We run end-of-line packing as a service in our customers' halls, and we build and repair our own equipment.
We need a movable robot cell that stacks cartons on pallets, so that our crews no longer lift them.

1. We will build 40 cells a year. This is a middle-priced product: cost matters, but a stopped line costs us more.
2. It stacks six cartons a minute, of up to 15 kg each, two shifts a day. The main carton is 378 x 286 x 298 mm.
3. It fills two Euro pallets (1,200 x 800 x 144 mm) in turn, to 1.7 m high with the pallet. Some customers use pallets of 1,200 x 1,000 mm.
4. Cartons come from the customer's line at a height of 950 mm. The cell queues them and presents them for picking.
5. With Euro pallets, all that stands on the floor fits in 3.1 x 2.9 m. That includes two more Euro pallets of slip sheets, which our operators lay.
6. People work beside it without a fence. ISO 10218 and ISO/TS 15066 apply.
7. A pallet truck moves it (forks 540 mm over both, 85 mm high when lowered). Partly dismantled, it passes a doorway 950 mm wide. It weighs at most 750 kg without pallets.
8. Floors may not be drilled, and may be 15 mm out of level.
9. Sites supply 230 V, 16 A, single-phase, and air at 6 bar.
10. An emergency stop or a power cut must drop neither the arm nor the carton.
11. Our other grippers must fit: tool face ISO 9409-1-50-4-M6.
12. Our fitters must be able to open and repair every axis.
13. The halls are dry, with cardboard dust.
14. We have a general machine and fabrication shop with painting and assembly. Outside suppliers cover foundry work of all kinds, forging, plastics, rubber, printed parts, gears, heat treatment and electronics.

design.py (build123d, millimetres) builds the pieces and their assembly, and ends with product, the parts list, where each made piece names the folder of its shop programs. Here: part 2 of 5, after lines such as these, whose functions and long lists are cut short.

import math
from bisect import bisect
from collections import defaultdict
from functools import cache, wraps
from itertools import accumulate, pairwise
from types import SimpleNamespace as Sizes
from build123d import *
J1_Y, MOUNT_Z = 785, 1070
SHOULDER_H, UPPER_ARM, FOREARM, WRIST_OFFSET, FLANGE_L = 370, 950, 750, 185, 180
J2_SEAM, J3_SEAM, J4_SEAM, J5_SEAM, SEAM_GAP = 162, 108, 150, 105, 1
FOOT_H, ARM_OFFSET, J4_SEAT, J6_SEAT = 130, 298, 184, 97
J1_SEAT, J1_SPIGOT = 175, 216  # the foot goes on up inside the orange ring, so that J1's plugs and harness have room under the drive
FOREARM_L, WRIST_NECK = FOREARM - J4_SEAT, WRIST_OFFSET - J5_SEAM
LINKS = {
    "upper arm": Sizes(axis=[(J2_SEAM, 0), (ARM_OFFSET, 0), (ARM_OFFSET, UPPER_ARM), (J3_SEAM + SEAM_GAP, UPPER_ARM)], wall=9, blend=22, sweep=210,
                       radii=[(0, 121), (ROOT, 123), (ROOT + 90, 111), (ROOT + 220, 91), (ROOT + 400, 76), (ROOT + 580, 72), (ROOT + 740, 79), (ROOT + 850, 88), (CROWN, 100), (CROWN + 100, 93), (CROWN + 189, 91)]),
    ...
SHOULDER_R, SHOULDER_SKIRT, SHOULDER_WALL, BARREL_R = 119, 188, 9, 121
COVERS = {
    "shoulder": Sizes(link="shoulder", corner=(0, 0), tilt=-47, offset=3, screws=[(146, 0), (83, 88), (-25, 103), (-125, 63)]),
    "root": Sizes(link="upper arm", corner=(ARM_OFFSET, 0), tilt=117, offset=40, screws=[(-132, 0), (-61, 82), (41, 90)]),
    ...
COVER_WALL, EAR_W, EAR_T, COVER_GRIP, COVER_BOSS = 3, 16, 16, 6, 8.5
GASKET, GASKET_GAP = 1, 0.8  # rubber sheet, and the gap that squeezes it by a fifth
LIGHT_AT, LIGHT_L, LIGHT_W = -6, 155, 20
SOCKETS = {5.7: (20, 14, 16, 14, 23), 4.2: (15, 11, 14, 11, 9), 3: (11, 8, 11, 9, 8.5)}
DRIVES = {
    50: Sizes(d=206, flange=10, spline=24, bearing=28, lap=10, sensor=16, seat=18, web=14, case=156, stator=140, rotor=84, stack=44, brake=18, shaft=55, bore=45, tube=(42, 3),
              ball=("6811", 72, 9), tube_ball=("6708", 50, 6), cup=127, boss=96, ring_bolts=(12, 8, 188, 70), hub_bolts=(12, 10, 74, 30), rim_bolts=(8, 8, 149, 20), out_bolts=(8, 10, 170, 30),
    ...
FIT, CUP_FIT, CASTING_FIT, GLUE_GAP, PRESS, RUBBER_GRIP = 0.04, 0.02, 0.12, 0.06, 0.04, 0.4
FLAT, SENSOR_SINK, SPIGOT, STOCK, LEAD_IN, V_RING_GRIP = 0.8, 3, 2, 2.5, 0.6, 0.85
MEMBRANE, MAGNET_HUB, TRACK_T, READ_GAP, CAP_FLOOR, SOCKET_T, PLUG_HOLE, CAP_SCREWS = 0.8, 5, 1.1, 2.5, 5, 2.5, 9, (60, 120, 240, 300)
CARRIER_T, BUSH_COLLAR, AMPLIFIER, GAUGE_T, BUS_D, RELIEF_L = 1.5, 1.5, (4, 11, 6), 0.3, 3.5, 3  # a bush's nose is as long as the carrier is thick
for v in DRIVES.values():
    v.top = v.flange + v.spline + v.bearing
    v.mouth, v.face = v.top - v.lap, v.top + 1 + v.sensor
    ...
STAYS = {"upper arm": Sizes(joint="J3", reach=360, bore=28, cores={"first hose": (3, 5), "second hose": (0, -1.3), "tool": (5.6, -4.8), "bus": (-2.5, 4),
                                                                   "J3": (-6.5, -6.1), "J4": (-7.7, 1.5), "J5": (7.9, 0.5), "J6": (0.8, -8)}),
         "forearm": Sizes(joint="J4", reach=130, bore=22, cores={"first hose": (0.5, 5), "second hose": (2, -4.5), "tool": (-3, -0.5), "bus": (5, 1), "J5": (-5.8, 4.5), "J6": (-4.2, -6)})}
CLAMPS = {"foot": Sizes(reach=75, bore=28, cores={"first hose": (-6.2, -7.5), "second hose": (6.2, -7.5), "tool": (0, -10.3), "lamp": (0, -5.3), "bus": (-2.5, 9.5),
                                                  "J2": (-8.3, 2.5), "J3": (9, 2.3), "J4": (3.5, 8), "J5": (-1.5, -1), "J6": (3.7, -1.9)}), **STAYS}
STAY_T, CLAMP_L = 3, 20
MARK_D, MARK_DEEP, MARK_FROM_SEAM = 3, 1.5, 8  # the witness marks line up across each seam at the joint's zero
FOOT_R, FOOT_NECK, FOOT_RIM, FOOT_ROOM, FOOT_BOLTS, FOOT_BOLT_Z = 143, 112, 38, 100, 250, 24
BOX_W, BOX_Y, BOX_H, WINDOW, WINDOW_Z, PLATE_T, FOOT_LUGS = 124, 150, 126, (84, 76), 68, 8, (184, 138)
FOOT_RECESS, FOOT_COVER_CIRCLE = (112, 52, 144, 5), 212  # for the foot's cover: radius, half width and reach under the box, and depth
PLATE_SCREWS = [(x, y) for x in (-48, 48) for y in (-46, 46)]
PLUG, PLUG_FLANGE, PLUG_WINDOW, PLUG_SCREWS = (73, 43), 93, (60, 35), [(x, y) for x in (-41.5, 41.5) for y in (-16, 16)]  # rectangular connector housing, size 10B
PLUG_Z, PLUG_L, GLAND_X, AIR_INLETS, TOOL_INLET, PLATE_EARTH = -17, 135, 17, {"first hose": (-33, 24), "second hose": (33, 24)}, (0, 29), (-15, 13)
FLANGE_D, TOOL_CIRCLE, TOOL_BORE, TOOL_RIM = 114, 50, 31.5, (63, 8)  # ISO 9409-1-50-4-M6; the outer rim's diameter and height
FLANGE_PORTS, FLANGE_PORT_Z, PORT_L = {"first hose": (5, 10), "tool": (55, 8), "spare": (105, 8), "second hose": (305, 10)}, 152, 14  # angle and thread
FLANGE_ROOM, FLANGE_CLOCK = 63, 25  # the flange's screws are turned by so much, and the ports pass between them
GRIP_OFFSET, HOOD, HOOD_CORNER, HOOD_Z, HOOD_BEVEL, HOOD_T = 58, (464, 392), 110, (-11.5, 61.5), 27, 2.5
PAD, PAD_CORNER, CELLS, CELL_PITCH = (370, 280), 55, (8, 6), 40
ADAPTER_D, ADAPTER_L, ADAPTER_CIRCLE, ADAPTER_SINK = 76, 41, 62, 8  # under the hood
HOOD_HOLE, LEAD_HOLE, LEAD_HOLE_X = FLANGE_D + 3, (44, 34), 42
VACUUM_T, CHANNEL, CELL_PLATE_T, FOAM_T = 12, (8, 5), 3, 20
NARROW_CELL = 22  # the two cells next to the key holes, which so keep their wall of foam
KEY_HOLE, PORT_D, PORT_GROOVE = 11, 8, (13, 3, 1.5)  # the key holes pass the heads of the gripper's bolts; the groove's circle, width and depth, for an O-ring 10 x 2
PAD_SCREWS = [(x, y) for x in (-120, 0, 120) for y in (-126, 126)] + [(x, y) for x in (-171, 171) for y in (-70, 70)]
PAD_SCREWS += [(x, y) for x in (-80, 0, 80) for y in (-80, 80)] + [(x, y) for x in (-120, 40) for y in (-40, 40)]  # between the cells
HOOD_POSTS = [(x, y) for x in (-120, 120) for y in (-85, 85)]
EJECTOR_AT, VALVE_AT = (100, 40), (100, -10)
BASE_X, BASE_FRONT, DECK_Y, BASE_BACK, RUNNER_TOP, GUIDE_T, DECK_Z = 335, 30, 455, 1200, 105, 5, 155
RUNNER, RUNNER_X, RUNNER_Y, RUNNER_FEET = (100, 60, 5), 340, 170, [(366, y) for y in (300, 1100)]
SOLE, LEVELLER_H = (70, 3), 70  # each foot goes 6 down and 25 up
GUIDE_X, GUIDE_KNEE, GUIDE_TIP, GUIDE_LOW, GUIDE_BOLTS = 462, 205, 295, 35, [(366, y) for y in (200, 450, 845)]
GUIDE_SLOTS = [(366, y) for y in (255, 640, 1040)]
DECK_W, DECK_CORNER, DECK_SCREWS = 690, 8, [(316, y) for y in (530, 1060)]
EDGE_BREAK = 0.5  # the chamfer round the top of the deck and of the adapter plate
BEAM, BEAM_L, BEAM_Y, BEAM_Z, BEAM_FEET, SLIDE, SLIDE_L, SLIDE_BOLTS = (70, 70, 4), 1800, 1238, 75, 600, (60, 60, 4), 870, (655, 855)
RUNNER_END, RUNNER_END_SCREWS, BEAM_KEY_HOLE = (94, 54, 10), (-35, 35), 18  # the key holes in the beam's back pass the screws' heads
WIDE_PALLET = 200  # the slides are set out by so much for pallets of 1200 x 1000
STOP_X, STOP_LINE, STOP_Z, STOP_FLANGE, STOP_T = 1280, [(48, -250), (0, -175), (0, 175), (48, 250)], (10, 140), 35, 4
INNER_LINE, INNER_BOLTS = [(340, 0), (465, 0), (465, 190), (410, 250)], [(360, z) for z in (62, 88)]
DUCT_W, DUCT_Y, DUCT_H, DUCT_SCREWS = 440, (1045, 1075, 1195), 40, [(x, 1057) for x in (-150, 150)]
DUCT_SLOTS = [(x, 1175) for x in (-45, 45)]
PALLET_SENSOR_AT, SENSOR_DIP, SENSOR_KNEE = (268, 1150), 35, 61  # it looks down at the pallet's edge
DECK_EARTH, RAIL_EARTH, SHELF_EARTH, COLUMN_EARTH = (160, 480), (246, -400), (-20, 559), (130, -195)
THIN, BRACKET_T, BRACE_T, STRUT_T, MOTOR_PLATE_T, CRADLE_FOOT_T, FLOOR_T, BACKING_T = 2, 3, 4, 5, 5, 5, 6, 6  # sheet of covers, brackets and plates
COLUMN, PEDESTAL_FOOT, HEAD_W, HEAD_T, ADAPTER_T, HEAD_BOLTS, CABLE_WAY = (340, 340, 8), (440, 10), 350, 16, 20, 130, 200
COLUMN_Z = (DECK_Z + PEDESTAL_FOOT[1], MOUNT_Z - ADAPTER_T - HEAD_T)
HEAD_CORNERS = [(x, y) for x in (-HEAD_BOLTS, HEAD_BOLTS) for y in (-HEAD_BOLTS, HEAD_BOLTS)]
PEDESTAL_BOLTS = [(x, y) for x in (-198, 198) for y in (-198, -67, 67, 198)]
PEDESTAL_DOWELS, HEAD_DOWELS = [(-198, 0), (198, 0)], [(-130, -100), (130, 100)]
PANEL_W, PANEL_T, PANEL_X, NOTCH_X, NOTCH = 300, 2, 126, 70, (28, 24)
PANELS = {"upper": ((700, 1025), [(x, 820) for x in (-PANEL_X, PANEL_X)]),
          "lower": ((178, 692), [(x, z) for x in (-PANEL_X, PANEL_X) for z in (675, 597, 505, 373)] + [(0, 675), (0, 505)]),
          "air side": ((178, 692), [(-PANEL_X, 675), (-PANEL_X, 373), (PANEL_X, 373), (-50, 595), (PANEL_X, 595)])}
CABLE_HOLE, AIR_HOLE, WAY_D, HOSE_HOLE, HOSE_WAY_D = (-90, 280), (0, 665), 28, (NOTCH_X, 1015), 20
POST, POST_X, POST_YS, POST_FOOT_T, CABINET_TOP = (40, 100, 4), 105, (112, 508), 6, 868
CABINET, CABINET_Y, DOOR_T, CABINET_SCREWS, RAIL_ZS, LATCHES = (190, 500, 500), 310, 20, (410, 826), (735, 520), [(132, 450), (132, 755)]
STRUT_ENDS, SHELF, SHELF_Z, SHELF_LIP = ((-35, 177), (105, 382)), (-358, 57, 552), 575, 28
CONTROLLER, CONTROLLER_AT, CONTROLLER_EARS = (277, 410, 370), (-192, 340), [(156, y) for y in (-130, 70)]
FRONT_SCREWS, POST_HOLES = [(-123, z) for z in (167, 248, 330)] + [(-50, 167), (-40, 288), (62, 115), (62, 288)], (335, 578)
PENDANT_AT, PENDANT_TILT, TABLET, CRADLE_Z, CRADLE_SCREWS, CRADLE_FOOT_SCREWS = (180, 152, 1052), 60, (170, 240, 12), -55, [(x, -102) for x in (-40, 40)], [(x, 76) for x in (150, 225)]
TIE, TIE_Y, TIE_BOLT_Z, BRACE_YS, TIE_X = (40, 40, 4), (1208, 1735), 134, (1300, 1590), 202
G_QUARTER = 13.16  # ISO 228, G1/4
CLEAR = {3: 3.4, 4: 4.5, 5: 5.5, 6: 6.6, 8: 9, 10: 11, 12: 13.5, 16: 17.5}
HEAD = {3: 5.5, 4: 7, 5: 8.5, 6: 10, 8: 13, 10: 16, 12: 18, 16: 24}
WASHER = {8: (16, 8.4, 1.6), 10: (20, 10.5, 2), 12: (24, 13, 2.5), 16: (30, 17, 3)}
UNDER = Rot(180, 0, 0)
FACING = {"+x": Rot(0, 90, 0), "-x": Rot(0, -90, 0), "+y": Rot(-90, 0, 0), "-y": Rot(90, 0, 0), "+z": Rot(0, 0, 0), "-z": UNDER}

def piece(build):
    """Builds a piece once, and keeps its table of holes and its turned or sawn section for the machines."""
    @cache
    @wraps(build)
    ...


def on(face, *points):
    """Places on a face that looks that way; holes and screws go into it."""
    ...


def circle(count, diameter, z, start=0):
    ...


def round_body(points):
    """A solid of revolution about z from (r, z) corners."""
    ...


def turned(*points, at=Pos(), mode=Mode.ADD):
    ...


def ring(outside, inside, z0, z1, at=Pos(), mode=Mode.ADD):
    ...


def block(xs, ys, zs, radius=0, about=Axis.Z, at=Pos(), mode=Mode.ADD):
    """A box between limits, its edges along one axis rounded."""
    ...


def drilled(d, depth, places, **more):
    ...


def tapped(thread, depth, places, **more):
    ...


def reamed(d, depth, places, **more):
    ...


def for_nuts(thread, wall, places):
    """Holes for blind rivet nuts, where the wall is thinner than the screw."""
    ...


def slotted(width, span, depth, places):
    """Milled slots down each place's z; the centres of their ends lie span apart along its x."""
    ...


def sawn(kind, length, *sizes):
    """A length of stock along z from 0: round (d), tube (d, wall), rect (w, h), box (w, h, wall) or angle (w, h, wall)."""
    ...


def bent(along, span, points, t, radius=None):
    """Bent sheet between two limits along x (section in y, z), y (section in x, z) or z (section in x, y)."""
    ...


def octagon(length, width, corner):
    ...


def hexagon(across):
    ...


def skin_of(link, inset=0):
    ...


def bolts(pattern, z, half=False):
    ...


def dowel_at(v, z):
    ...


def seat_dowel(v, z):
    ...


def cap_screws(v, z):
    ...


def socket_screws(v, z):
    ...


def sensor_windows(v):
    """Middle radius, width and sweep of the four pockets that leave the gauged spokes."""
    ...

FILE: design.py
@piece
def make_gauges(size):
    """A foil with two shear rosettes, bonded all over on one spoke. Two neighbouring spokes make a full bridge, and its amplifier stands between them."""
    v = DRIVES[size]
    along, across = (sensor_windows(v)[1] - 1) / 2, 0.25 * v.sensor
    with BuildPart() as foil:
        block((-along, along), (-across, across), (0, GAUGE_T))
    return foil.part


@piece
def make_carrier(size):
    """It lies under the hub's screws, and touches neither spokes nor rim. Its two tongues carry the amplifiers over the pockets, and take the pull of their leads."""
    v = DRIVES[size]
    with BuildPart() as carrier:
        with BuildSketch(Plane.XY.offset(v.hub_top)):
            Rectangle(v.race_bore, AMPLIFIER[1] + 2, rotation=45)
            Circle(v.race_bore / 2 - 1.6, mode=Mode.INTERSECT)
            Circle((v.boss - 1) / 2)
            Circle(v.tube[0] / 2, mode=Mode.SUBTRACT)
        extrude(amount=CARRIER_T)
        drilled(CLEAR[v.hub_bolts[1]], CARRIER_T, bolts(v.hub_bolts, v.carrier_top))
    return carrier.part


@piece
def make_motor_socket(size):
    v = DRIVES[size]
    long, wide, high, span, _ = SOCKETS[v.socket]
    with BuildPart() as socket:
        block((-span - 3.5, span + 3.5), (-wide / 2, wide / 2), (0, SOCKET_T), 2)
        block((-long / 2, long / 2), (-wide / 2, wide / 2), (SOCKET_T, high))
        block((1 - long / 2, long / 2 - 1), (1 - wide / 2, wide / 2 - 1), (high / 2, high), mode=Mode.SUBTRACT)
        block((-1.5, 1.5), (wide / 2, wide / 2 + 1.5), (high - 4, high - 1))  # catch for the plug's latch
        drilled(CLEAR[3], SOCKET_T, socket_screws(v, SOCKET_T))
    return socket.part


def stay_screws(v, z):
    return cap_screws(v, z)[2:]


def clamp_at(link):
    """The harness clamp's seat on its stay, in the drive's coordinates; the harness runs along its y."""
    stay = STAYS[link]
    v = DRIVES[JOINTS[stay.joint].size]
    return Pos(0, -stay.reach, v.cap_back - STAY_T) * UNDER if link == "upper arm" else Pos(0, -v.tube_ball[1] / 2 - 4, v.cap_back - stay.reach) * FACING["+y"]


def clamp_screws(bore, z):
    return [Pos(side * (bore / 2 + 4), 0, z) for side in (-1, 1)]


@piece
def make_stay(link):
    """It lies under two screws of a drive's cap: flat along the upper arm, and bent up along the forearm."""
    stay = STAYS[link]
    v = DRIVES[JOINTS[stay.joint].size]
    x, y, _ = stay_screws(v, 0)[1].position
    half, back, tip = stay.bore / 2 + 10, v.cap_back, clamp_at(link).position
    with BuildPart() as part:
        if link == "upper arm":
            side = [(x + 6, y + 7), (x + 6, y - 15), (half, y - 120), (half, tip.Y - CLAMP_L / 2)]
            flat(side + [(-a, b) for a, b in side[::-1]], STAY_T, back - STAY_T, 4)
        else:
            bent("x", (-half, half), [(tip.Y, tip.Z - CLAMP_L / 2), (tip.Y, back), (y, back)], STAY_T)
            block((-x - 6, x + 6), (y - 5, y + 6), (back - STAY_T, back), 4)
            ring(v.case - 0.6, 0, tip.Z - CLAMP_L, back, mode=Mode.INTERSECT)  # it goes through the drive's seat
        drilled(CLEAR[3], STAY_T, stay_screws(v, back - STAY_T))
        tapped(4, STAY_T, [clamp_at(link) * at for at in clamp_screws(stay.bore, 0)])
    return part.part


@piece
def make_harness_clamp(bore):  # its two shells are drawn as one
    with BuildPart() as clamp:
        block((-bore / 2 - 8, bore / 2 + 8), (-CLAMP_L / 2, CLAMP_L / 2), (0, bore + 5), 3)
        ring(bore, 0, -CLAMP_L, CLAMP_L, at=Pos(0, 0, bore / 2 + 2.5) * FACING["+y"], mode=Mode.SUBTRACT)
        drilled(CLEAR[4], bore + 5, clamp_screws(bore, bore + 5))
    return clamp.part


def clamp_seat(link):
    """Where a harness clamp stands in its link."""
    return JOINTS[STAYS[link].joint].seat * clamp_at(link) if link in STAYS else Pos(0, -CLAMPS[link].reach, FOOT_RECESS[3])


def clamp_middle(link):
    """The middle of a harness clamp, in its link; the harness runs along its z."""
    return clamp_seat(link) * Pos(0, 0, CLAMPS[link].bore / 2 + 2.5) * FACING["+y"]


@piece
def make_clamp_insert(link):  # without the slit from each hole to the rim
    """The clamp squeezes it, and each of its holes is narrower than its cable or hose."""
    clamp = CLAMPS[link]
    with BuildPart() as insert:
        with BuildSketch():
            Circle((clamp.bore + RUBBER_GRIP) / 2)
            for name, place in clamp.cores.items():
                with Locations(place):
                    Circle((CORES[name][1] - RUBBER_GRIP) / 2, mode=Mode.SUBTRACT)
        extrude(amount=CLAMP_L / 2, both=True)
    return insert.part


# ================================================================ the links
# Where each drive sits in the link that carries its motor, and in the link that it turns; band: a ring covers the gear.
# sunk: how far the seam lies behind its usual place; marks: the sides of these two links that carry the witness marks (J3's zero has the forearm square to the upper arm).
L, M, S = DRIVES[50], DRIVES[40], DRIVES[25]
JOINTS = {
    "J1": Sizes(size=50, motor="foot", output="shoulder", band=True, seat=Pos(0, 0, J1_SEAT) * Rot(0, 0, 210), out=Pos(0, 0, J1_SEAT - SHOULDER_H) * Rot(0, 0, 22.5), r=115, sunk=J1_SEAT - FOOT_H),
    "J2": Sizes(size=50, motor="shoulder", output="upper arm", band=False, seat=Pos(J2_SEAM - L.mouth, 0, 0) * FACING["+x"], out=Pos(J2_SEAM - L.mouth, 0, 0) * FACING["+x"] * Rot(0, 0, 5), r=117),
    "J3": Sizes(size=40, motor="upper arm", output="elbow", band=False, seat=Pos(J3_SEAM + M.mouth, 0, UPPER_ARM) * FACING["-x"] * Rot(0, 0, -90), out=Pos(J3_SEAM + M.mouth, 0, 0) * FACING["-x"] * Rot(0, 0, 22.5), r=88, marks=("-y", "-z")),
    "J4": Sizes(size=32, motor="forearm", output="elbow", band=True, seat=Pos(0, 0, J4_SEAT) * UNDER, out=Pos(0, 0, J4_SEAT) * UNDER * Rot(0, 0, 22.5), r=78),
    "J5": Sizes(size=25, motor="forearm", output="wrist", band=False, seat=Pos(J5_SEAM - S.mouth, 0, FOREARM) * FACING["+x"], out=Pos(-WRIST_NECK - S.mouth, 0, 0) * FACING["+x"], r=68),
    "J6": Sizes(size=20, motor="wrist", output="flange", band=True, seat=Pos(0, 0, J6_SEAT), out=Pos(0, 0, J6_SEAT) * Rot(0, 0, FLANGE_CLOCK), r=59),
}
JOINTS = {name: Sizes(**{"sunk": 0, "marks": ("+y", "+y")} | vars(j)) for name, j in JOINTS.items()}


def mouths(link):
    """A link's openings. at: the drive's place; way: +1 if the mouth looks along its z; face, inner: the machined face and the wall's far side; bores: (r, z) from the face inward."""
    found = []
    for j in JOINTS.values():
        v = DRIVES[j.size]
        if j.motor == link:
            face = 0 if j.band else v.mouth - SEAM_GAP
            found.append(Sizes(v=v, at=j.seat, way=1, r=j.r, face=face, seam=face - j.sunk, mark=j.marks[0], inner=-v.seat, bores=[(v.recess / 2, 0)] * (not j.band) + [(v.case / 2, -v.seat)]))
        if j.output == link:
            face, spot = v.mouth - j.sunk, v.out_bolts[2] / 2 + (WASHER[v.out_bolts[1]][0] / 2 + 1 if v.washed else HEAD[v.out_bolts[1]] / 2 + 1.5)
            bores = [(v.seal / 2 + 3.5, v.mouth)] * bool(j.sunk) + [(v.seal / 2, v.top - 1), (v.recess / 2, v.top + 1), (v.sensor_d / 2, v.face), (v.out_bolts[2] / 2 - 1.2 * v.out_bolts[1], v.face + v.web)]
            found.append(Sizes(v=v, at=j.out, way=-1, r=j.r, face=face, seam=face, mark=j.marks[1], inner=v.face + v.web + STOCK, bores=bores, spot=spot))
    return found


def cover_face(cover):
    c = COVERS[cover]
    return Pos(c.corner[0], 0, c.corner[1]) * Rot(0, c.tilt, 0) * Pos(0, 0, c.offset)


def cover_screws(cover, z=0):
    return [cover_face(cover) * Pos(a, side, z) for a, b in COVERS[cover].screws for side in sorted({b, -b})]


def beyond(cover, z):
    return Solid.make_box(400, 400, 180, Plane((-200, -200, z))).moved(cover_face(cover))


def ears(cover, z0, z1):
    """A lug from each cover screw out to the wall."""
    spots = [(a, side) for a, b in COVERS[cover].screws for side in sorted({b, -b})]
    lug = Solid.make_box(50, EAR_W, z1 - z0, Plane((0, -EAR_W / 2, z0))).fuse(Solid.make_cylinder(EAR_W / 2, z1 - z0, Plane((0, 0, z0))))
    return [lug.moved(cover_face(cover) * Pos(a, b) * Rot(0, 0, math.degrees(math.atan2(2 * b, a)))) for a, b in spots]


def covers_of(link):
    return [name for name, c in COVERS.items() if c.link == link]


@cache
def link_room(link):
    """The hollow of a casting, short of the wall at each mouth and of the cover's lugs."""
    walls = [round_body([(0, m.inner), (m.r, m.inner), (m.r, m.face + 120 * m.way), (0, m.face + 120 * m.way)]).moved(m.at) for m in mouths(link)]
    room = skin_of(link, SHOULDER_WALL if link == "shoulder" else LINKS[link].wall).cut(*walls)
    return room.cut(*[lug for cover in covers_of(link) for lug in ears(cover, -EAR_T, 2 * STOCK)])


def machine_mouth(m):
    v, corners, z = m.v, [], m.face
    for r, floor in m.bores:
        corners += [(r, z, LEAD_IN), (r, floor)]
        z = floor
    far = m.inner - 0.5 * m.way
    inside = [(m.spot, z), (m.spot, far), (0, far)] if m.way < 0 else [(corners.pop()[0], far), (0, far)]
    turned((0, m.face + 110 * m.way), (m.r + 12, m.face + 110 * m.way), (m.r + 12, m.face), *corners, *inside, at=m.at, mode=Mode.SUBTRACT)
    if m.way > 0:
        tapped(v.ring_bolts[1], v.seat, [m.at * at for at in bolts(v.ring_bolts, 0, True)])
        reamed(v.dowel, v.dowel_l - v.flange + 1, [m.at * at for at in seat_dowel(v, 0)], blind=True)
    else:
        drilled(CLEAR[v.out_bolts[1]], v.web, [m.at * at * UNDER for at in bolts(v.out_bolts, v.face)])
        reamed(v.dowel, v.web, [m.at * at * UNDER for at in dowel_at(v, v.face)])


def witness_mark(m, skin):
    middle, out = (m.at * Pos(0, 0, m.seam - m.way * MARK_FROM_SEAM)).position, Plane(FACING[m.mark]).z_dir
    far = max((p - middle).dot(out) for p, _ in skin.find_intersection_points(Axis(middle, out)))
    drilled(MARK_D, MARK_DEEP + 1, on(m.mark, middle + out * (far + 1)), blind=True)


@piece
def make_link(link):
    """Shoulder, upper arm, elbow, forearm or wrist: a hollow casting, machined at its mouths and cover faces."""
    with BuildPart() as casting:
        add(skin_of(link))
        add(link_room(link), mode=Mode.SUBTRACT)
        for cover in covers_of(link):
            add(beyond(cover, 0), mode=Mode.SUBTRACT)
            tapped(5, 11.5, cover_screws(cover), blind=True)
        for mouth in mouths(link):
            machine_mouth(mouth)
            witness_mark(mouth, skin_of(link))
    return casting.part


def light_slot(gap):
    with BuildSketch() as slot:
        SlotOverall(LIGHT_L + 2 * gap, LIGHT_W + 2 * gap)
    return Solid.extrude(slot.face(), (0, 0, 150)).moved(cover_face("shoulder") * Pos(LIGHT_AT, 0, 20))


@piece
def make_cover(cover):
    link = COVERS[cover].link
    with BuildPart() as shell:
        add(skin_of(link) & beyond(cover, GASKET_GAP))
        add((skin_of(link, COVER_WALL) & beyond(cover, 0)).cut(*ears(cover, -1, 70)), mode=Mode.SUBTRACT)
        for at in cover_screws(cover):  # the screws draw these bosses down onto the casting
            ring(COVER_BOSS, 0, 0, GASKET, at=at)
        drilled(CLEAR[5], 90, cover_screws(cover, 90), sink=(10, 90 - COVER_GRIP))
        if cover == "shoulder":
            add(light_slot(0.1), mode=Mode.SUBTRACT)
    return shell.part


@piece
def make_gasket(cover):
    link = COVERS[cover].link
    plane = Face.make_rect(400, 400).moved(cover_face(cover))
    with BuildPart() as gasket:
        rim = (plane & skin_of(link)) - skin_of(link, SHOULDER_WALL if link == "shoulder" else LINKS[link].wall).cut(*ears(cover, -5, 5))
        extrude(cover_face(cover).inverse() * rim.face(), GASKET, dir=(0, 0, 1))
        drilled(COVER_BOSS + 0.5, GASKET, [cover_face(cover).inverse() * at for at in cover_screws(cover, GASKET)])
    return gasket.part


@piece
def make_light_strip(outer, inner, margin):
    """The status light's lens, or the LED tape under it: a layer of the shoulder's dome."""
    with BuildPart() as strip:
        add(skin_of("shoulder", outer) & light_slot(-margin))
        add(skin_of("shoulder", inner), mode=Mode.SUBTRACT)
    return strip.part


@piece
def make_band(joint):
    """The orange ring round a gear; it is bonded onto the motor housing's flange. J1's is bonded onto the foot's spigot, and flares out to an upright rim."""
    v = DRIVES[JOINTS[joint].size]
    low, high = {"J1": (FOOT_NECK + 1, SHOULDER_R - 1), "J4": (76, 78.5), "J6": (58.5, 57.5)}[joint]
    top, room = v.mouth - SEAM_GAP, min(low, high) - 5
    with BuildPart() as band:
        if joint == "J1":
            bore = J1_SPIGOT / 2 + 0.1
            turned((bore, 0, 0.5), (low, 0, 0.5), (high - 2.5, top - 16), (high, top - 11), (high, top, 0.5), (bore, top, 0.5))
        else:
            turned(((v.d + GLUE_GAP) / 2, 0, 0.5), (low, 0, 0.5), (high, top, 0.5), (room, top), (room, v.flange - 1), ((v.d + GLUE_GAP) / 2, v.flange - 1))
    return band.part


@cache
def foot_body():
    """The foot as it is cast, with draft from its underside: a pocket flares out from each bolt, and a lug stands on either side of the connector's box."""
    with BuildPart() as body:
        with BuildSketch(Plane.XZ):
            with BuildLine():
                Polyline((FOOT_NECK + 1, 105), (FOOT_NECK, FOOT_H), (0, FOOT_H), (0, 0), (FOOT_R, 0), (FOOT_R - 1.5, FOOT_RIM), (FOOT_R - 5, FOOT_RIM + 5))
                RadiusArc((FOOT_R - 5, FOOT_RIM + 5), (FOOT_NECK + 1, 105), 100)
            make_face()
        revolve(axis=Axis.Z)
        with BuildSketch(Plane.XY.offset(FOOT_RIM)):
            with PolarLocations(FOOT_BOLTS / 2, 4, 45):
                Polygon((-8, 6), (-8, -6), (25, -30), (25, 30), align=None)
        extrude(amount=70, taper=-2, mode=Mode.SUBTRACT)
        with BuildSketch():
            with Locations((0, 20 - FOOT_LUGS[1])):
                RectangleRounded(FOOT_LUGS[0], 40, 6)
        extrude(amount=FOOT_RIM - 3, taper=2)
        with BuildSketch(Plane.XZ.offset(60)):
            Trapezoid(BOX_W + 6, BOX_H, 88.5, align=(Align.CENTER, Align.MIN))
            fillet(vertices().group_by(Axis.Y)[-1], 14)
        extrude(amount=BOX_Y - 60)
    return body.part


def foot_room():
    with BuildPart() as room:
        ring(2 * FOOT_ROOM, 0, -30, J1_SEAT - L.seat)
        block((-WINDOW[0] / 2 - 2, WINDOW[0] / 2 + 2), (12 - BOX_Y, 0), (-30, WINDOW_Z + WINDOW[1] / 2 + 2), 8, Axis.Y)
    return room.part


def foot_bolts(z):
    return circle(4, FOOT_BOLTS, z, 45)


def foot_recess(play=0):
    """The outline of the recess in the foot's underside, or with play that of its cover."""
    r, half, far = (size - play for size in FOOT_RECESS[:3])
    with BuildSketch() as outline:
        Circle(r)
        RectangleRounded(2 * half, far, 11, align=(Align.CENTER, Align.MAX))
    return outline.sketch


def foot_cover_screws(z):
    return [at * UNDER for at in circle(4, FOOT_COVER_CIRCLE, z, 45)]


def foot_clamp_screws(z):
    return [clamp_seat("foot") * at for at in clamp_screws(CLAMPS["foot"].bore, z)]


@piece
def make_foot_cover():
    """It closes the foot under the harness, carries its clamp, and lies with its screws above the mounting face."""
    low = FOOT_RECESS[3] - THIN
    with BuildPart() as cover:
        extrude(Pos(0, 0, low) * foot_recess(0.6), THIN)
        drilled(CLEAR[4], THIN, foot_cover_screws(low) + foot_clamp_screws(0))
    return cover.part


PLATE_AT = Pos(0, -BOX_Y, WINDOW_Z) * FACING["-y"]


@piece
def make_foot():
    """J1's motor socket faces the window, and a hand reaches it and the bus plugs under the drive once the connector plate is off."""
    with BuildPart() as foot:
        add(foot_body())
        turned((0, FOOT_H), (J1_SPIGOT / 2, FOOT_H), (J1_SPIGOT / 2, J1_SEAT, LEAD_IN), (0, J1_SEAT))
        add(foot_room(), mode=Mode.SUBTRACT)
        extrude(foot_recess(), FOOT_RECESS[3], mode=Mode.SUBTRACT)
        tapped(4, 9, foot_cover_screws(FOOT_RECESS[3]), blind=True)
        machine_mouth(mouths("foot")[0])
        witness_mark(mouths("foot")[0], foot_body())
        block((-WINDOW[0] / 2, WINDOW[0] / 2), (-WINDOW[1] / 2, WINDOW[1] / 2), (-14, 1), 8, at=PLATE_AT, mode=Mode.SUBTRACT)
        drilled(CLEAR[12], FOOT_H, foot_bolts(FOOT_H), sink=(24, FOOT_H - FOOT_BOLT_Z))
        tapped(5, 10, [PLATE_AT * Pos(x, y) for x, y in PLATE_SCREWS], blind=True)
        reamed(8, 10, [at * UNDER for at in circle(2, FOOT_BOLTS, 0)], blind=True)
    return foot.part


@piece
def make_connector_plate():
    with BuildPart() as plate:
        with BuildSketch():
            RectangleRounded(BOX_W - 10, 110, 9)
            with Locations((0, PLUG_Z)):
                RectangleRounded(*PLUG_WINDOW, 3, mode=Mode.SUBTRACT)
        extrude(amount=PLATE_T)
        drilled(CLEAR[5], PLATE_T, on("+z", *[(x, y, PLATE_T) for x, y in PLATE_SCREWS]))
        tapped(4, PLATE_T, on("+z", *[(x, y + PLUG_Z, PLATE_T) for x, y in PLUG_SCREWS]))
        tapped(10, PLATE_T, on("+z", *[(x, y, PLATE_T) for x, y in AIR_INLETS.values()]))
        tapped(8, PLATE_T, on("+z", (*TOOL_INLET, PLATE_T)))
        tapped(6, PLATE_T, on("+z", (*PLATE_EARTH, PLATE_T)))
    return plate.part


@piece
def make_robot_socket():
    """Bulkhead housing with its two locking levers. The arm's harness is crimped to the back of its insert."""
    x, y = PLUG[0] / 2, PLUG[1] / 2
    with BuildPart() as socket:
        block((1 - PLUG_WINDOW[0] / 2, PLUG_WINDOW[0] / 2 - 1), (1 - PLUG_WINDOW[1] / 2, PLUG_WINDOW[1] / 2 - 1), (-PLATE_T, 0), 3)
        block((-PLUG_FLANGE / 2, PLUG_FLANGE / 2), (-y, y), (0, 4), 3)
        block((-x, x), (-y, y), (4, 28), 5)
        for side in (-1, 1):
            block((side * x, side * (x + 4)), (-10, 10), (14, 42))
        drilled(CLEAR[4], 4, on("+z", *[(*p, 4) for p in PLUG_SCREWS]))
    return socket.part


@piece
def make_robot_plug():
    """The hood on the controller's two cables, with a gland and a bend guard for each."""
    x, y = PLUG[0] / 2, PLUG[1] / 2
    with BuildPart() as plug:
        block((-x, x), (-y, y), (28, 72), 5)
        for side in (-1, 1):
            turned((0, 72), (15, 72), (15, 78), (12, 78), (12, 84), (15, 84), (15, 97, 2), (11, 97), (11, PLUG_L, 1), (0, PLUG_L), at=Pos(side * GLAND_X, 0))
    return plug.part


@piece
def make_fitting(thread, length, body, height, bore):
    """A push-in fitting, or without a bore a socket or a port's plug, that sits in a wall."""
    with BuildPart() as fitting:
        extrude(hexagon(body), 4)
        ring(body - 2, 0, 4, height)
        ring(thread, 0, -length, 0)
        ring(bore or body / 2, 0, -length if bore else height / 2, height, mode=Mode.SUBTRACT)
    return fitting.part


# ================================================================ tool flange and gripper; the gripper's z runs from the flange's face toward the load
def flange_port(name):
    return Rot(0, 0, FLANGE_PORTS[name][0] - FLANGE_CLOCK) * Pos(FLANGE_D / 2, 0, FLANGE_PORT_Z - J6_SEAT) * FACING["+x"]


@piece
def make_tool_flange():
    """Its ports run through to the room in it, where the arm's hoses and tool cable end."""
    v, end = DRIVES[20], FLANGE_L - J6_SEAT
    back = end - TOOL_RIM[1]
    with BuildPart() as flange:
        turned((v.seal / 2, v.mouth, LEAD_IN), (FLANGE_D / 2, v.mouth, 0.5), (FLANGE_D / 2, back, 1), (TOOL_RIM[0] / 2, back), (TOOL_RIM[0] / 2, end, 0.5), (TOOL_BORE / 2, end, 0.5), (TOOL_BORE / 2, end - 16), (FLANGE_ROOM / 2, end - 16), (FLANGE_ROOM / 2, v.face),
               (v.sensor_d / 2, v.face), (v.sensor_d / 2, v.top + 1, LEAD_IN), (v.recess / 2, v.top + 1), (v.recess / 2, v.top - 1, LEAD_IN), (v.seal / 2, v.top - 1))
        drilled(CLEAR[4], back - v.face, bolts(v.out_bolts, back), sink=(8, back - v.face - 12))
        tapped(6, 12, circle(4, TOOL_CIRCLE, end, 45 - FLANGE_CLOCK), blind=True)
        reamed(6, 8, circle(1, TOOL_CIRCLE, end, -FLANGE_CLOCK), blind=True)
        reamed(v.dowel, v.dowel_l / 2 + 1, [at * UNDER for at in dowel_at(v, v.face)], blind=True)
        for name, (_, thread) in FLANGE_PORTS.items():
            tapped(thread, (FLANGE_D - FLANGE_ROOM) / 2 + 1, [flange_port(name)], sink=(thread + 7, 1))
        drilled(MARK_D, MARK_DEEP, [at * FACING["+x"] for at in circle(1, FLANGE_D, v.mouth + MARK_FROM_SEAM, 90 - FLANGE_CLOCK)], blind=True)
    return flange.part


def adapter_dowels(z):
    return circle(2, ADAPTER_CIRCLE, z, 22.5)


def adapter_screws(z):
    return [at * UNDER for at in circle(2, ADAPTER_CIRCLE, z, -22.5)]


@piece
def make_gripper_adapter():
    """A dowel, a diamond pin and two screws fix it to the vacuum plate; its pilot and the flange's dowel place the gripper on the arm."""
    with BuildPart() as adapter:
        turned((11, -4, 0.5), ((TOOL_BORE - FIT) / 2, -4, 0.5), ((TOOL_BORE - FIT) / 2, 0), (ADAPTER_D / 2, 0, 0.5), (ADAPTER_D / 2, ADAPTER_L, 0.5), (11, ADAPTER_L, 0.5))
        drilled(CLEAR[6], ADAPTER_L, circle(4, TOOL_CIRCLE, ADAPTER_L, 45))
        reamed(6, 8, [at * UNDER for at in circle(1, TOOL_CIRCLE, 0)], blind=True)
        drilled(CLEAR[5], ADAPTER_L, adapter_screws(0), sink=(9.5, ADAPTER_SINK))
        reamed(6, 9, adapter_dowels(ADAPTER_L), blind=True)
    return adapter.part


def cell_line(axis):
    return [(k - (CELLS[axis] - 1) / 2) * CELL_PITCH for k in range(CELLS[axis])]

def cells():
    """The grid, less the four cells where a key reaches the gripper's bolts."""
    return [(x, y) for x in cell_line(0) for y in cell_line(1) if math.dist((x, y), (-GRIP_OFFSET, 0)) > 0.9 * TOOL_CIRCLE]


def channels():
    """From and to of the vacuum channels."""
    xs, ys = cell_line(0), cell_line(1)
    return [((x, ys[0]), (x, ys[-1])) for x in xs] + [((xs[0], 0), (xs[-1], 0))]


def gripper_bolts(z):
    return [Pos(-GRIP_OFFSET, 0) * at for at in circle(4, TOOL_CIRCLE, z, 45)]


def unit_screws(at, z):
    return on("-z", (at[0] - 22, at[1], z), (at[0] + 22, at[1], z))


def pad_outline():
    with BuildSketch() as outline:
        Polygon(*octagon(*PAD, PAD_CORNER), align=None)
    return outline.sketch


@piece
def make_vacuum_plate():
    with BuildPart() as plate:
        extrude(pad_outline(), VACUUM_T)
        with BuildSketch(Plane.XY.offset(VACUUM_T)):
            for a, b in channels():
                SlotCenterPoint(((a[0] + b[0]) / 2, (a[1] + b[1]) / 2), b, CHANNEL[0])
        extrude(amount=-CHANNEL[1], mode=Mode.SUBTRACT)
        drilled(CLEAR[6], VACUUM_T, gripper_bolts(VACUUM_T), sink=(11, 7))
        ring(PORT_GROOVE[0] + PORT_GROOVE[1], PORT_GROOVE[0] - PORT_GROOVE[1], 0, PORT_GROOVE[2], at=Pos(*EJECTOR_AT), mode=Mode.SUBTRACT)
        drilled(PORT_D, VACUUM_T, on("+z", (*EJECTOR_AT, VACUUM_T)))
        tapped(4, VACUUM_T, on("+z", *[(x, y, VACUUM_T) for x, y in PAD_SCREWS]))
        tapped(5, 8, on("-z", *[(x, y, 0) for x, y in HOOD_POSTS]) + [Pos(-GRIP_OFFSET, 0) * at for at in adapter_screws(0)], blind=True)
        reamed(6, 6, [Pos(-GRIP_OFFSET, 0) * at * UNDER for at in adapter_dowels(0)], blind=True)
        tapped(4, 8.5, unit_screws(EJECTOR_AT, 0) + unit_screws(VALVE_AT, 0), blind=True)
    return plate.part


@piece
def make_pad_layer(t, hole, at_screws):
    """Gasket, cell plate or foam: the same outline with a hole for each suction cell."""
    with BuildPart() as layer:
        with BuildSketch():
            add(pad_outline())
            with Locations(*gripper_bolts(0)):
                Circle(max(KEY_HOLE, at_screws or 0) / 2, mode=Mode.SUBTRACT)
            if at_screws:
                with Locations(*PAD_SCREWS):
                    Circle(at_screws / 2, mode=Mode.SUBTRACT)
        extrude(amount=t)
        narrow = [cell for cell in cells() if math.dist(cell, (-GRIP_OFFSET, 0)) < TOOL_CIRCLE]
        drilled(hole, t, on("+z", *[(*cell, t) for cell in cells() if cell not in narrow]))
        drilled(min(hole, NARROW_CELL), t, on("+z", *[(*cell, t) for cell in narrow]))
        if not at_screws:
            drilled(CLEAR[4], t, on("+z", *[(x, y, t) for x, y in PAD_SCREWS]), sink=(9,))
    return layer.part


def hood_body(inset, further=0):
    """The hood's outside, or the tool that it is formed over; z = 0 is its rim."""
    # The skirt leans in by 3 degrees
    high = HOOD_Z[1] - HOOD_Z[0]
    rows = [(-further, inset - further / 18), (high - HOOD_BEVEL - 0.4 * inset, 2.5 + inset), (high - inset, HOOD_BEVEL + 2.5 + 0.4 * inset)]
    return Solid.make_loft([Wire.make_polygon([(x, y, z) for x, y in octagon(HOOD[0] - 2 * less, HOOD[1] - 2 * less, HOOD_CORNER - 0.59 * less)]) for z, less in rows], ruled=True)


@piece
def make_hood():
    high = HOOD_Z[1] - HOOD_Z[0]
    with BuildPart() as hood:
        add(hood_body(0))
        add(hood_body(HOOD_T, 1), mode=Mode.SUBTRACT)
        ring(HOOD_HOLE, 0, high - 10, high, at=Pos(-GRIP_OFFSET, 0), mode=Mode.SUBTRACT)
        slotted(LEAD_HOLE[1], LEAD_HOLE[0] - LEAD_HOLE[1], HOOD_T, [Pos(LEAD_HOLE_X, -VALVE_AT[1], high)])
        drilled(CLEAR[5], HOOD_T, on("+z", *[(x, y, high) for x, y in HOOD_POSTS]))
    return hood.part


@piece
def make_hood_post():
    length = ADAPTER_L - HOOD_Z[0] - HOOD_T
    with BuildPart() as post:
        extrude(hexagon(10), length)
        ring(5, 0, -6, 0)
        tapped(5, 12, on("+z", (0, 0, length)))
    return post.part


@piece
def make_air_unit(length, width, height, port):
    """An ejector, a valve or a sensor: a block with two through screws."""
    with BuildPart() as unit:
        block((-length / 2, length / 2), (-width / 2, width / 2), (-height, 0), 3)
        drilled(CLEAR[4], height, unit_screws((0, 0), -height))
        if port:
            drilled(port, height / 2, on("+z", (0, 0, 0)))
    return unit.part


# ================================================================ base
def seen_from(place, spots):
    return [place.inverse() * at for at in spots]


def flat(points, t, z=0, radius=0):
    """A flat plate from its corners."""
    face = Face(Wire.make_polygon([(x, y, z) for x, y in points]))
    extrude(face.fillet_2d(radius, face.vertices()) if radius else face, t, dir=(0, 0, 1))


def both(points, z, face="+z"):
    return on(face, *[(side * x, y, z) for side in (-1, 1) for x, y in points])


def runner_at(side):
    return Pos(side * RUNNER_X, RUNNER_Y, RUNNER_TOP - RUNNER[1] / 2) * FACING["+y"]


BEAM_AT = Pos(-BEAM_L / 2, BEAM_Y, BEAM_Z) * FACING["+x"]
BEAM_TOP, BEAM_FRONT, BEAM_BACK, DECK_LOW = BEAM_Z + BEAM[1] / 2, BEAM_Y - BEAM[0] / 2, BEAM_Y + BEAM[0] / 2, RUNNER_TOP + GUIDE_T
SLIDE_AT = Pos(STOP_X - SLIDE_L, 0, BEAM_TOP - BEAM[2] - SLIDE[1] / 2) * FACING["+x"]


@piece
def make_runner(side):
    at, wall = runner_at(side), RUNNER[2]
    with BuildPart() as runner:
        sawn("box", BEAM_FRONT - RUNNER_END[2] - RUNNER_Y, *RUNNER)
        for_nuts(8, wall, seen_from(at, on("+z", *[(side * x, y, RUNNER_TOP) for x, y in GUIDE_BOLTS])))
        for_nuts(10, wall, seen_from(at, on("+z", *[(side * x, y, RUNNER_TOP) for x, y in DECK_SCREWS])))
        drilled(CLEAR[12], wall, seen_from(at, on("-z", *[(side * x, y, RUNNER_TOP - RUNNER[1]) for x, y in RUNNER_FEET])))
    return runner.part


@piece
def make_runner_end():
    """It is smaller than the tube, so the weld stays inside the runner's outline."""
    wide, high, t = RUNNER_END
    with BuildPart() as plate:
        block((-wide / 2, wide / 2), (-high / 2, high / 2), (-t, 0), 7)
        tapped(10, t, [Pos(x, 0) for x in RUNNER_END_SCREWS])
    return plate.part


def beam_screws(y):
    return on("+y", *[(side * RUNNER_X + x, y, BEAM_Z) for side in (-1, 1) for x in RUNNER_END_SCREWS])


def inner_bolts(y):
    return on("+y", *[(side * x, y, z) for side in (-1, 1) for x, z in INNER_BOLTS])


@piece
def make_stop_beam():
    wall = BEAM[2]
    with BuildPart() as beam:
        sawn("box", BEAM_L, *BEAM)
        slotted(CLEAR[8], SLIDE_BOLTS[1] - SLIDE_BOLTS[0], wall, seen_from(BEAM_AT, both([(sum(SLIDE_BOLTS) / 2, BEAM_Y)], BEAM_TOP)))
        drilled(24, wall, seen_from(BEAM_AT, both([(47, BEAM_Y)], BEAM_TOP)))
        for_nuts(8, wall, seen_from(BEAM_AT, both([(TIE_X, BEAM_Y)], BEAM_TOP) + inner_bolts(BEAM_BACK)))
        drilled(CLEAR[12], wall, seen_from(BEAM_AT, both([(BEAM_FEET, BEAM_Y)], BEAM_TOP - BEAM[1], "-z")))
        drilled(CLEAR[10], wall, seen_from(BEAM_AT, [at * UNDER for at in beam_screws(BEAM_FRONT)]))
        drilled(BEAM_KEY_HOLE, wall, seen_from(BEAM_AT, beam_screws(BEAM_BACK)))
    return beam.part


@piece
def make_stop_slide():
    with BuildPart() as slide:
        sawn("box", SLIDE_L, *SLIDE)
        for_nuts(8, SLIDE[2], seen_from(SLIDE_AT, on("+z", *[(x, 0, BEAM_TOP - BEAM[2]) for x in (SLIDE_BOLTS[0] - WIDE_PALLET, *SLIDE_BOLTS)])))
        start = STOP_X - SLIDE_L
        slotted(16, BEAM_FEET + 4 - start, SLIDE[2], seen_from(SLIDE_AT, on("-z", ((start + BEAM_FEET + 4) / 2, 0, BEAM_TOP - BEAM[2] - SLIDE[1]))))  # it passes the foot's stud
    return slide.part


@piece
def make_stop_web():
    half = (STOP_Z[1] - STOP_Z[0]) / 2 - STOP_T
    with BuildPart() as web:
        bent("z", (-half, half), STOP_LINE[::-1], STOP_T)
        block((0, STOP_T), (-25, 25), (-24, 26), 4, Axis.X, mode=Mode.SUBTRACT)  # the slide's tube opens here
    return web.part


@piece
def make_stop_flange():
    with BuildPart() as flange:
        flat(STOP_LINE + [(x + (12 if x else STOP_FLANGE), y - math.copysign(8, y)) for x, y in STOP_LINE[::-1]], STOP_T, radius=2)
    return flange.part


@piece
def make_inner_web():
    half = BEAM[1] / 2
    with BuildPart() as web:
        bent("z", (-half, half), INNER_LINE, STOP_T)
        drilled(CLEAR[8], STOP_T, on("+y", *[(x, STOP_T, z - BEAM_Z) for x, z in INNER_BOLTS]))
    return web.part


@piece
def make_inner_flange():
    _, (x, _), knee, tip = INNER_LINE
    with BuildPart() as flange:
        flat([(x, 15), knee, tip, (tip[0] - 12, tip[1] - 11), (x - STOP_FLANGE, knee[1] - 10), (x - STOP_FLANGE, 15)], STOP_T, -STOP_T / 2, 2)
    return flange.part


GUIDE_LINE = [(GUIDE_TIP, BASE_FRONT - 10), (BASE_X, BASE_FRONT - 10), (GUIDE_X, GUIDE_KNEE), (GUIDE_X, BASE_BACK)]


@piece
def make_guide_web():
    half = (RUNNER_TOP - GUIDE_LOW) / 2
    with BuildPart() as web:
        bent("z", (-half, half), GUIDE_LINE, STOP_T)
    return web.part


@piece
def make_guide_flange():
    with BuildPart() as flange:
        flat(GUIDE_LINE + [(GUIDE_TIP, BASE_BACK)], GUIDE_T, -GUIDE_T / 2, 5)
        drilled(CLEAR[8], GUIDE_T, on("+z", *[(x, y, GUIDE_T / 2) for x, y in GUIDE_BOLTS]))
        drilled(CLEAR[10], GUIDE_T, on("+z", *[(x, y, GUIDE_T / 2) for x, y in DECK_SCREWS]))
        with BuildSketch():
            with Locations(*GUIDE_SLOTS):
                SlotOverall(40, 6, rotation=90)
        extrude(amount=GUIDE_T, both=True, mode=Mode.SUBTRACT)
    return flange.part


def post_foot_screws(y, z):
    return on("+z", *[(POST_X - 55, y + dy, z) for dy in (-30, 30)])


def controller_screws(z):
    return on("+z", *[(CONTROLLER_AT[0] + x, CONTROLLER_AT[1] + y, z) for x, y in CONTROLLER_EARS])


STRUT_Y = POST_YS[0] - POST[1] / 2
ANGLE_AT = Pos(STRUT_ENDS[0][0] - 20, STRUT_Y, DECK_Z) * Rot(0, 90, 0) * Rot(0, 0, 90)


def angle_screws(z):
    return on("+z", *[(STRUT_ENDS[0][0] + dx, STRUT_Y + 25, z) for dx in (-5, 38)])


@piece
def make_tray():
    t, bend = GUIDE_T, 2.5 * GUIDE_T
    with BuildPart() as tray:
        bent("y", (BASE_FRONT + bend + 2, DECK_Y), [(BASE_X, DECK_LOW), (BASE_X, DECK_Z), (-BASE_X, DECK_Z), (-BASE_X, DECK_LOW)], t)
        bent("x", (bend + 2 - BASE_X, BASE_X - bend - 2), [(BASE_FRONT + 40, DECK_Z), (BASE_FRONT, DECK_Z), (BASE_FRONT, DECK_LOW)], t)
        block((-68, 68), (BASE_FRONT, BASE_FRONT + t), (87, DECK_LOW))
        for_nuts(8, t, post_foot_screws(POST_YS[0], DECK_Z))
        for_nuts(6, t, controller_screws(DECK_Z) + angle_screws(DECK_Z))
    return tray.part


def pallet_sensor_at(side):
    return Pos(side * PALLET_SENSOR_AT[0], PALLET_SENSOR_AT[1], DECK_Z) * Rot(0, 0, 90 - 90 * side)


BRACKET_SCREWS = [(54, -22), (54, 22)]
SENSOR_SLOPE = Pos(0, 0, SENSOR_KNEE) * Rot(0, SENSOR_DIP, 0)
SENSOR_ON_BRACKET = SENSOR_SLOPE * Pos(BRACE_T, 0, 42) * Rot(0, -90, 0) * Rot(0, 0, 90)


@piece
def make_deck():
    t = DECK_Z - DECK_LOW
    with BuildPart() as deck:
        block((-DECK_W / 2, DECK_W / 2), (DECK_Y, BASE_BACK), (DECK_LOW, DECK_Z), DECK_CORNER)
        chamfer(deck.faces().sort_by(Axis.Z)[-1].edges(), EDGE_BREAK)
        drilled(CLEAR[10], t, both(DECK_SCREWS, DECK_Z), sink=(22.4,))
        tapped(12, 28, on("+z", *[(x, J1_Y + y, DECK_Z) for x, y in PEDESTAL_BOLTS]), blind=True)
        reamed(10, 14, on("+z", *[(x, J1_Y + y, DECK_Z) for x, y in PEDESTAL_DOWELS]), blind=True)
        tapped(8, 16, post_foot_screws(POST_YS[1], DECK_Z), blind=True)
        tapped(6, 14, on("+z", *[(x, y, DECK_Z) for x, y in (*DUCT_SCREWS, DECK_EARTH)]) + [pallet_sensor_at(side) * Pos(*p) for side in (-1, 1) for p in BRACKET_SCREWS], blind=True)
    return deck.part


@piece
def make_duct():
    lip, front, back = DUCT_Y
    with BuildPart() as duct:
        bent("x", (-DUCT_W / 2, DUCT_W / 2), [(lip, 0), (front, 0), (front, DUCT_H - THIN), (back - THIN, DUCT_H - THIN), (back - THIN, 0)], THIN)
        drilled(CLEAR[6], THIN, on("+z", *[(x, y, THIN) for x, y in DUCT_SCREWS]))
        with BuildSketch(Plane.XY.offset(DUCT_H)):
            with Locations(*DUCT_SLOTS):
                RectangleRounded(55, 12, 2)
        extrude(amount=-THIN, mode=Mode.SUBTRACT)
    return duct.part


@piece
def make_sensor_bracket():
    tip = (SENSOR_SLOPE * Pos(0, 0, 68)).position
    with BuildPart() as bracket:
        bent("y", (-40, 40), [(tip.X, tip.Z), (0, SENSOR_KNEE), (0, 0), (72, 0)], BRACE_T)
        drilled(CLEAR[6], BRACE_T, on("+z", *[(x, y, BRACE_T) for x, y in BRACKET_SCREWS]))
        tapped(4, BRACE_T, [SENSOR_ON_BRACKET * at for at in unit_screws((0, 0), 0)])
    return bracket.part


@piece
def make_levelling_foot():
    r, t = SOLE[0] / 2, SOLE[1]
    with BuildPart() as foot:
        turned((0, t), (r, t), (r, t + 3), (10, 11), (6, 11), (6, LEVELLER_H, 0.6), (0, LEVELLER_H))
        extrude(Pos(0, 0, 11) * hexagon(14), 6)
    return foot.part


# ================================================================ pedestal; each piece about its axis, z from the floor
SIDES = {0: "lower", 90: "air side", 180: "lower", 270: "lower"}


def wall_at(turn, out=0):
    """A side of the column: x along it, y up, z outward."""
    return Rot(0, 0, turn) * Pos(0, -COLUMN[0] / 2 - out, 0) * FACING["-y"]


def head_bolts(z):
    return on("+z", *[(x, y, z) for x, y in HEAD_CORNERS])


@piece
def make_column():
    low = Pos(0, 0, -COLUMN_Z[0])
    with BuildPart() as column:
        sawn("box", COLUMN_Z[1] - COLUMN_Z[0], *COLUMN)
        tapped(8, COLUMN[2], [low * wall_at(turn) * Pos(*p) for turn, lower in SIDES.items() for p in PANELS["upper"][1] + PANELS[lower][1]])
        drilled(WAY_D, COLUMN[2], [low * wall_at(0) * Pos(*CABLE_HOLE)])
        drilled(WAY_D, COLUMN[2], [low * wall_at(90) * Pos(*AIR_HOLE)])
        drilled(HOSE_WAY_D, COLUMN[2], [low * wall_at(0) * Pos(*HOSE_HOLE)])
    return column.part


def pedestal_outline(width):
    with BuildSketch() as outline:
        RectangleRounded(width, width, 16)
        Circle(CABLE_WAY / 2, mode=Mode.SUBTRACT)
    return outline.sketch


@piece
def make_pedestal_plate(which):
    width, t = {"foot": PEDESTAL_FOOT, "head": (HEAD_W, HEAD_T), "adapter": (HEAD_W, ADAPTER_T)}[which]
    with BuildPart() as plate:
        extrude(pedestal_outline(width), t)
        if which == "foot":
            drilled(CLEAR[12], t, on("-z", *[(x, y, 0) for x, y in PEDESTAL_BOLTS]))
            reamed(10, t, on("-z", *[(x, y, 0) for x, y in PEDESTAL_DOWELS]))
            tapped(6, t, on("-z", (*COLUMN_EARTH, 0)))
        else:
            reamed(10, t, on("+z", *[(x, y, t) for x, y in HEAD_DOWELS]))
        if which == "head":
            tapped(16, t, head_bolts(t))
        if which == "adapter":
            chamfer(plate.faces().sort_by(Axis.Z)[-1].outer_wire().edges(), EDGE_BREAK)
            drilled(CLEAR[16], t, head_bolts(t))
            tapped(12, t, foot_bolts(t))
            reamed(8, t, circle(2, FOOT_BOLTS, t))
    return plate.part


@piece
def make_panel(which, way=False):
    (low, high), screws = PANELS[which]
    with BuildPart() as panel:
        with BuildSketch():
            with Locations((0, (low + high) / 2)):
                RectangleRounded(PANEL_W, high - low, 4)
            if which == "upper":
                with Locations((-NOTCH_X, high), (NOTCH_X, high)):
                    RectangleRounded(NOTCH[0], 2 * NOTCH[1], 3, mode=Mode.SUBTRACT)
        extrude(amount=PANEL_T)
        drilled(CLEAR[8], PANEL_T, [Pos(*p, PANEL_T) for p in screws])
        if way or which == "air side":
            drilled(WAY_D, PANEL_T, [Pos(*(CABLE_HOLE if way else AIR_HOLE), PANEL_T)])
    return panel.part


@piece
def make_grommet(hole, top):
    r, low, lip = (hole + RUBBER_GRIP) / 2, -COLUMN[2], hole // 7
    with BuildPart() as grommet:
        turned((r - 3, low - 3), (r - 0.5, low - 3), (r + 0.8, low), (r, low), (r, top), (r + lip, top), (r + lip, top + 3, 1), (r - 3, top + 3, 1))
    return grommet.part


AIR_SCREWS, AIR_FACE = PANELS["air side"][1][-2:], PANEL_T + BRACKET_T + 4
AIR_PORTS = on("-x", (-42, 668, 37)) + on("+x", (125, 668, 37))


@piece
def make_air_bracket():
    with BuildPart() as bracket:
        flat([(-145, 842), (-145, 798), (-88, 798), (-88, 578), (145, 578), (145, 842)], BRACKET_T, radius=4)
        for x in (-46, 0, 46):
            block((x - 10, x + 10), (814, 826), (0, BRACKET_T), 2, mode=Mode.SUBTRACT)
        drilled(CLEAR[8], BRACKET_T, [Pos(*p, BRACKET_T) for p in PANELS["upper"][1] + AIR_SCREWS])
        drilled(WAY_D, BRACKET_T, [Pos(*AIR_HOLE, BRACKET_T)])
    return bracket.part


@piece
def make_service_unit():
    """Filter regulator and soft-start shut-off valve on their wall bracket; a G1/4 port at each end."""
    with BuildPart() as unit:
        block((-60, 138), (584, 625), (0, 4))
        block((-42, 40), (615, 718), (4, 72), 5)
        block((40, 48), (625, 708), (4, 64))
        block((48, 125), (615, 718), (4, 72), 5)
        block((-26, 30), (718, 785), (12, 66), 10, Axis.Y)
        block((55, 112), (718, 812), (14, 60), 4, Axis.Y)
        block((-24, 24), (518, 615), (14, 62), 14, Axis.Y)
        block((62, 104), (512, 615), (18, 58), 12, Axis.Y)
        drilled(CLEAR[8], 4, [Pos(*p, 4) for p in AIR_SCREWS])
        tapped(G_QUARTER, 12, AIR_PORTS)
    return unit.part


# ================================================================ cabinet, controller and pendant
POST_LOW = DECK_Z + POST_FOOT_T
CABINET_AT = Pos(POST_X + POST[0] / 2, CABINET_Y, CABINET_TOP - CABINET[2] / 2)
PENDANT = Pos(*PENDANT_AT) * Rot(PENDANT_TILT, 0, 0)
BOX_T, PANEL_X0, RAIL_SCREW_Y, ENTRY_X, ENTRY_YS = 1.5, 11.5, 150, 60, (20, 60, 100, 140)
HINGE_AT, HINGE_ZS, CAM_L = Pos(CABINET[0] + DOOR_T / 2, CABINET[1] / 2), (-190, 190), 65
BOX_EARTH, DOOR_EARTH = Pos(110, CABINET[1] / 2 - BOX_T, -200) * FACING["-y"], Pos(CABINET[0] + DOOR_T - BOX_T, 150, -200) * FACING["-x"]


def cabinet_screws(x):
    return on("+x", *[(x, y - CABINET_Y, z - CABINET_AT.position.Z) for y in POST_YS for z in CABINET_SCREWS])


def stud_screws(x):
    return on("+x", *[(x, y, z) for y in (-160, 160) for z in (-208, 208)])


def cradle_foot_screws(z):
    return on("+z", *[(x, y, z) for x, y in CRADLE_FOOT_SCREWS])


def rail_screws(x):
    return on("+x", *[(x, y, z - CABINET_AT.position.Z) for z in RAIL_ZS for y in (-RAIL_SCREW_Y, RAIL_SCREW_Y)])


def latches(x):
    return on("+x", *[(x, y - CABINET_Y, z - CABINET_AT.position.Z) for y, z in LATCHES])


def shelf_bolts(x):
    return on("-x", *[(x, y, SHELF_Z + 16) for y in POST_YS])


@piece
def make_upright():
    w, h, wall = POST
    with BuildPart() as post:
        sawn("box", CABINET_TOP - 2 - POST_LOW, *POST)
        for_nuts(6, wall, on("+x", *[(w / 2, 0, z - POST_LOW) for z in CABINET_SCREWS]) + on("-x", (-w / 2, 0, SHELF_Z + 16 - POST_LOW)))
        for_nuts(8, wall, on("-y", (0, -h / 2, STRUT_ENDS[1][1] - POST_LOW)))
        drilled(CLEAR[6], wall, on("-y", *[(0, -h / 2, z - POST_LOW) for z in POST_HOLES]))
    return post.part


@piece
def make_upright_foot():
    with BuildPart() as foot:
        block((-80, 27), (-53, 53), (0, POST_FOOT_T), 5)
        drilled(CLEAR[8], POST_FOOT_T, seen_from(Pos(POST_X, 0), post_foot_screws(0, POST_FOOT_T)))
    return foot.part


@piece
def make_tube_cap():  # its gripping ribs are left plain
    w, h, wall = POST
    with BuildPart() as cap:
        block((-w / 2, w / 2), (-h / 2, h / 2), (0, 2), 2 * wall)
        block((wall - w / 2, w / 2 - wall), (wall - h / 2, h / 2 - wall), (-12, 0), wall)
    return cap.part


@piece
def make_strut():
    length = math.dist(*STRUT_ENDS)
    with BuildPart() as strut:
        with BuildSketch():
            SlotCenterPoint((length / 2, 0), (length, 0), 30)
        extrude(amount=STRUT_T)
        drilled(CLEAR[8], STRUT_T, [Pos(x, 0, STRUT_T) for x in (0, length)])
    return strut.part


@piece
def make_strut_angle():
    with BuildPart() as angle:
        sawn("angle", 75, *TIE)
        drilled(CLEAR[6], TIE[2], seen_from(ANGLE_AT, angle_screws(DECK_Z + TIE[2])))
        for_nuts(8, TIE[2], seen_from(ANGLE_AT, on("-y", (STRUT_ENDS[0][0], STRUT_Y, STRUT_ENDS[0][1]))))
    return angle.part


@piece
def make_enclosure():
    deep, wide, high = CABINET
    with BuildPart() as box:
        block((0, deep), (-wide / 2, wide / 2), (-high / 2, high / 2), 3, Axis.X)
        block((BOX_T, deep - BOX_T), (BOX_T - wide / 2, wide / 2 - BOX_T), (BOX_T - high / 2, high / 2 - BOX_T), mode=Mode.SUBTRACT)
        block((deep - BOX_T, deep), (15 - wide / 2, wide / 2 - 15), (15 - high / 2, high / 2 - 15), mode=Mode.SUBTRACT)
        for at in stud_screws(0):
            ring(16, 0, BOX_T, PANEL_X0, at=at)
        for z in HINGE_ZS:
            block((-DOOR_T / 2, 0), (-3, 0), (z - 15, z + 15), at=HINGE_AT)
            ring(8, 0, z - 15, z + 15, at=HINGE_AT)
        ring(8, 0, 0, 14, at=BOX_EARTH)
        drilled(CLEAR[6], BOX_T, cabinet_screws(BOX_T) + seen_from(CABINET_AT, cradle_foot_screws(CABINET_TOP)))
        drilled(20.4, BOX_T, on("-z", *[(ENTRY_X, y, -high / 2) for y in ENTRY_YS]))  # M20 cable entries
        tapped(6, 10, stud_screws(PANEL_X0))
    return box.part


@piece
def make_door():
    deep, wide, high = CABINET
    with BuildPart() as door:
        block((deep + 2, deep + DOOR_T), (2 - wide / 2, wide / 2 - 2), (2 - high / 2, high / 2 - 2), 4, Axis.X)
        block((deep + 2, deep + DOOR_T - BOX_T), (4 - wide / 2, wide / 2 - 4), (4 - high / 2, high / 2 - 4), mode=Mode.SUBTRACT)
        block((deep, deep + DOOR_T - 1), (5 - wide / 2, wide / 2 - 5), (5 - high / 2, high / 2 - 5))  # foamed-in seal, as it is squeezed
        block((deep, deep + DOOR_T - BOX_T), (13 - wide / 2, wide / 2 - 13), (13 - high / 2, high / 2 - 13), mode=Mode.SUBTRACT)
        for z in HINGE_ZS:
            block((-DOOR_T, DOOR_T), (-4.2, 0), (z - 15.1, z + 15.1), at=HINGE_AT, mode=Mode.SUBTRACT)
        ring(8, 0, 0, 14, at=DOOR_EARTH)
        drilled(22, BOX_T, latches(deep + DOOR_T))
    return door.part


@piece
def make_latch():
    with BuildPart() as latch:
        block((-28, 28), (-17, 17), (0, 6), 6)
        ring(22, 0, -DOOR_T - BOX_T + 0.1, 0)
        ring(10.1, 0, -DOOR_T - BOX_T, 6, mode=Mode.SUBTRACT)
        ring(18, 0, 2, 6, mode=Mode.SUBTRACT)
    return latch.part


@piece
def make_latch_cam():
    """The key's spindle, and the tongue that goes behind the enclosure's rim."""
    behind = -DOOR_T - BOX_T
    with BuildPart() as cam:
        ring(10, 0, behind, 2)
        block((-4.5, 4.5), (-2, 2), (2, 6))
        block((-9, 9), (-CAM_L, 9), (behind - 4, behind), 8)
    return cam.part


@piece
def make_mounting_plate():
    with BuildPart() as plate:
        block((PANEL_X0, PANEL_X0 + THIN), (-225, 225), (-225, 225), 4, Axis.X)
        drilled(CLEAR[6], THIN, stud_screws(PANEL_X0 + THIN))
        for_nuts(4, THIN, rail_screws(PANEL_X0 + THIN))
    return plate.part


@piece
def make_cradle_backing():  # under the enclosure's roof
    top = CABINET_TOP - BOX_T
    with BuildPart() as plate:
        block((130, 250), (63, 175), (top - BACKING_T, top), 5)
        tapped(6, BACKING_T, cradle_foot_screws(top))
    return plate.part
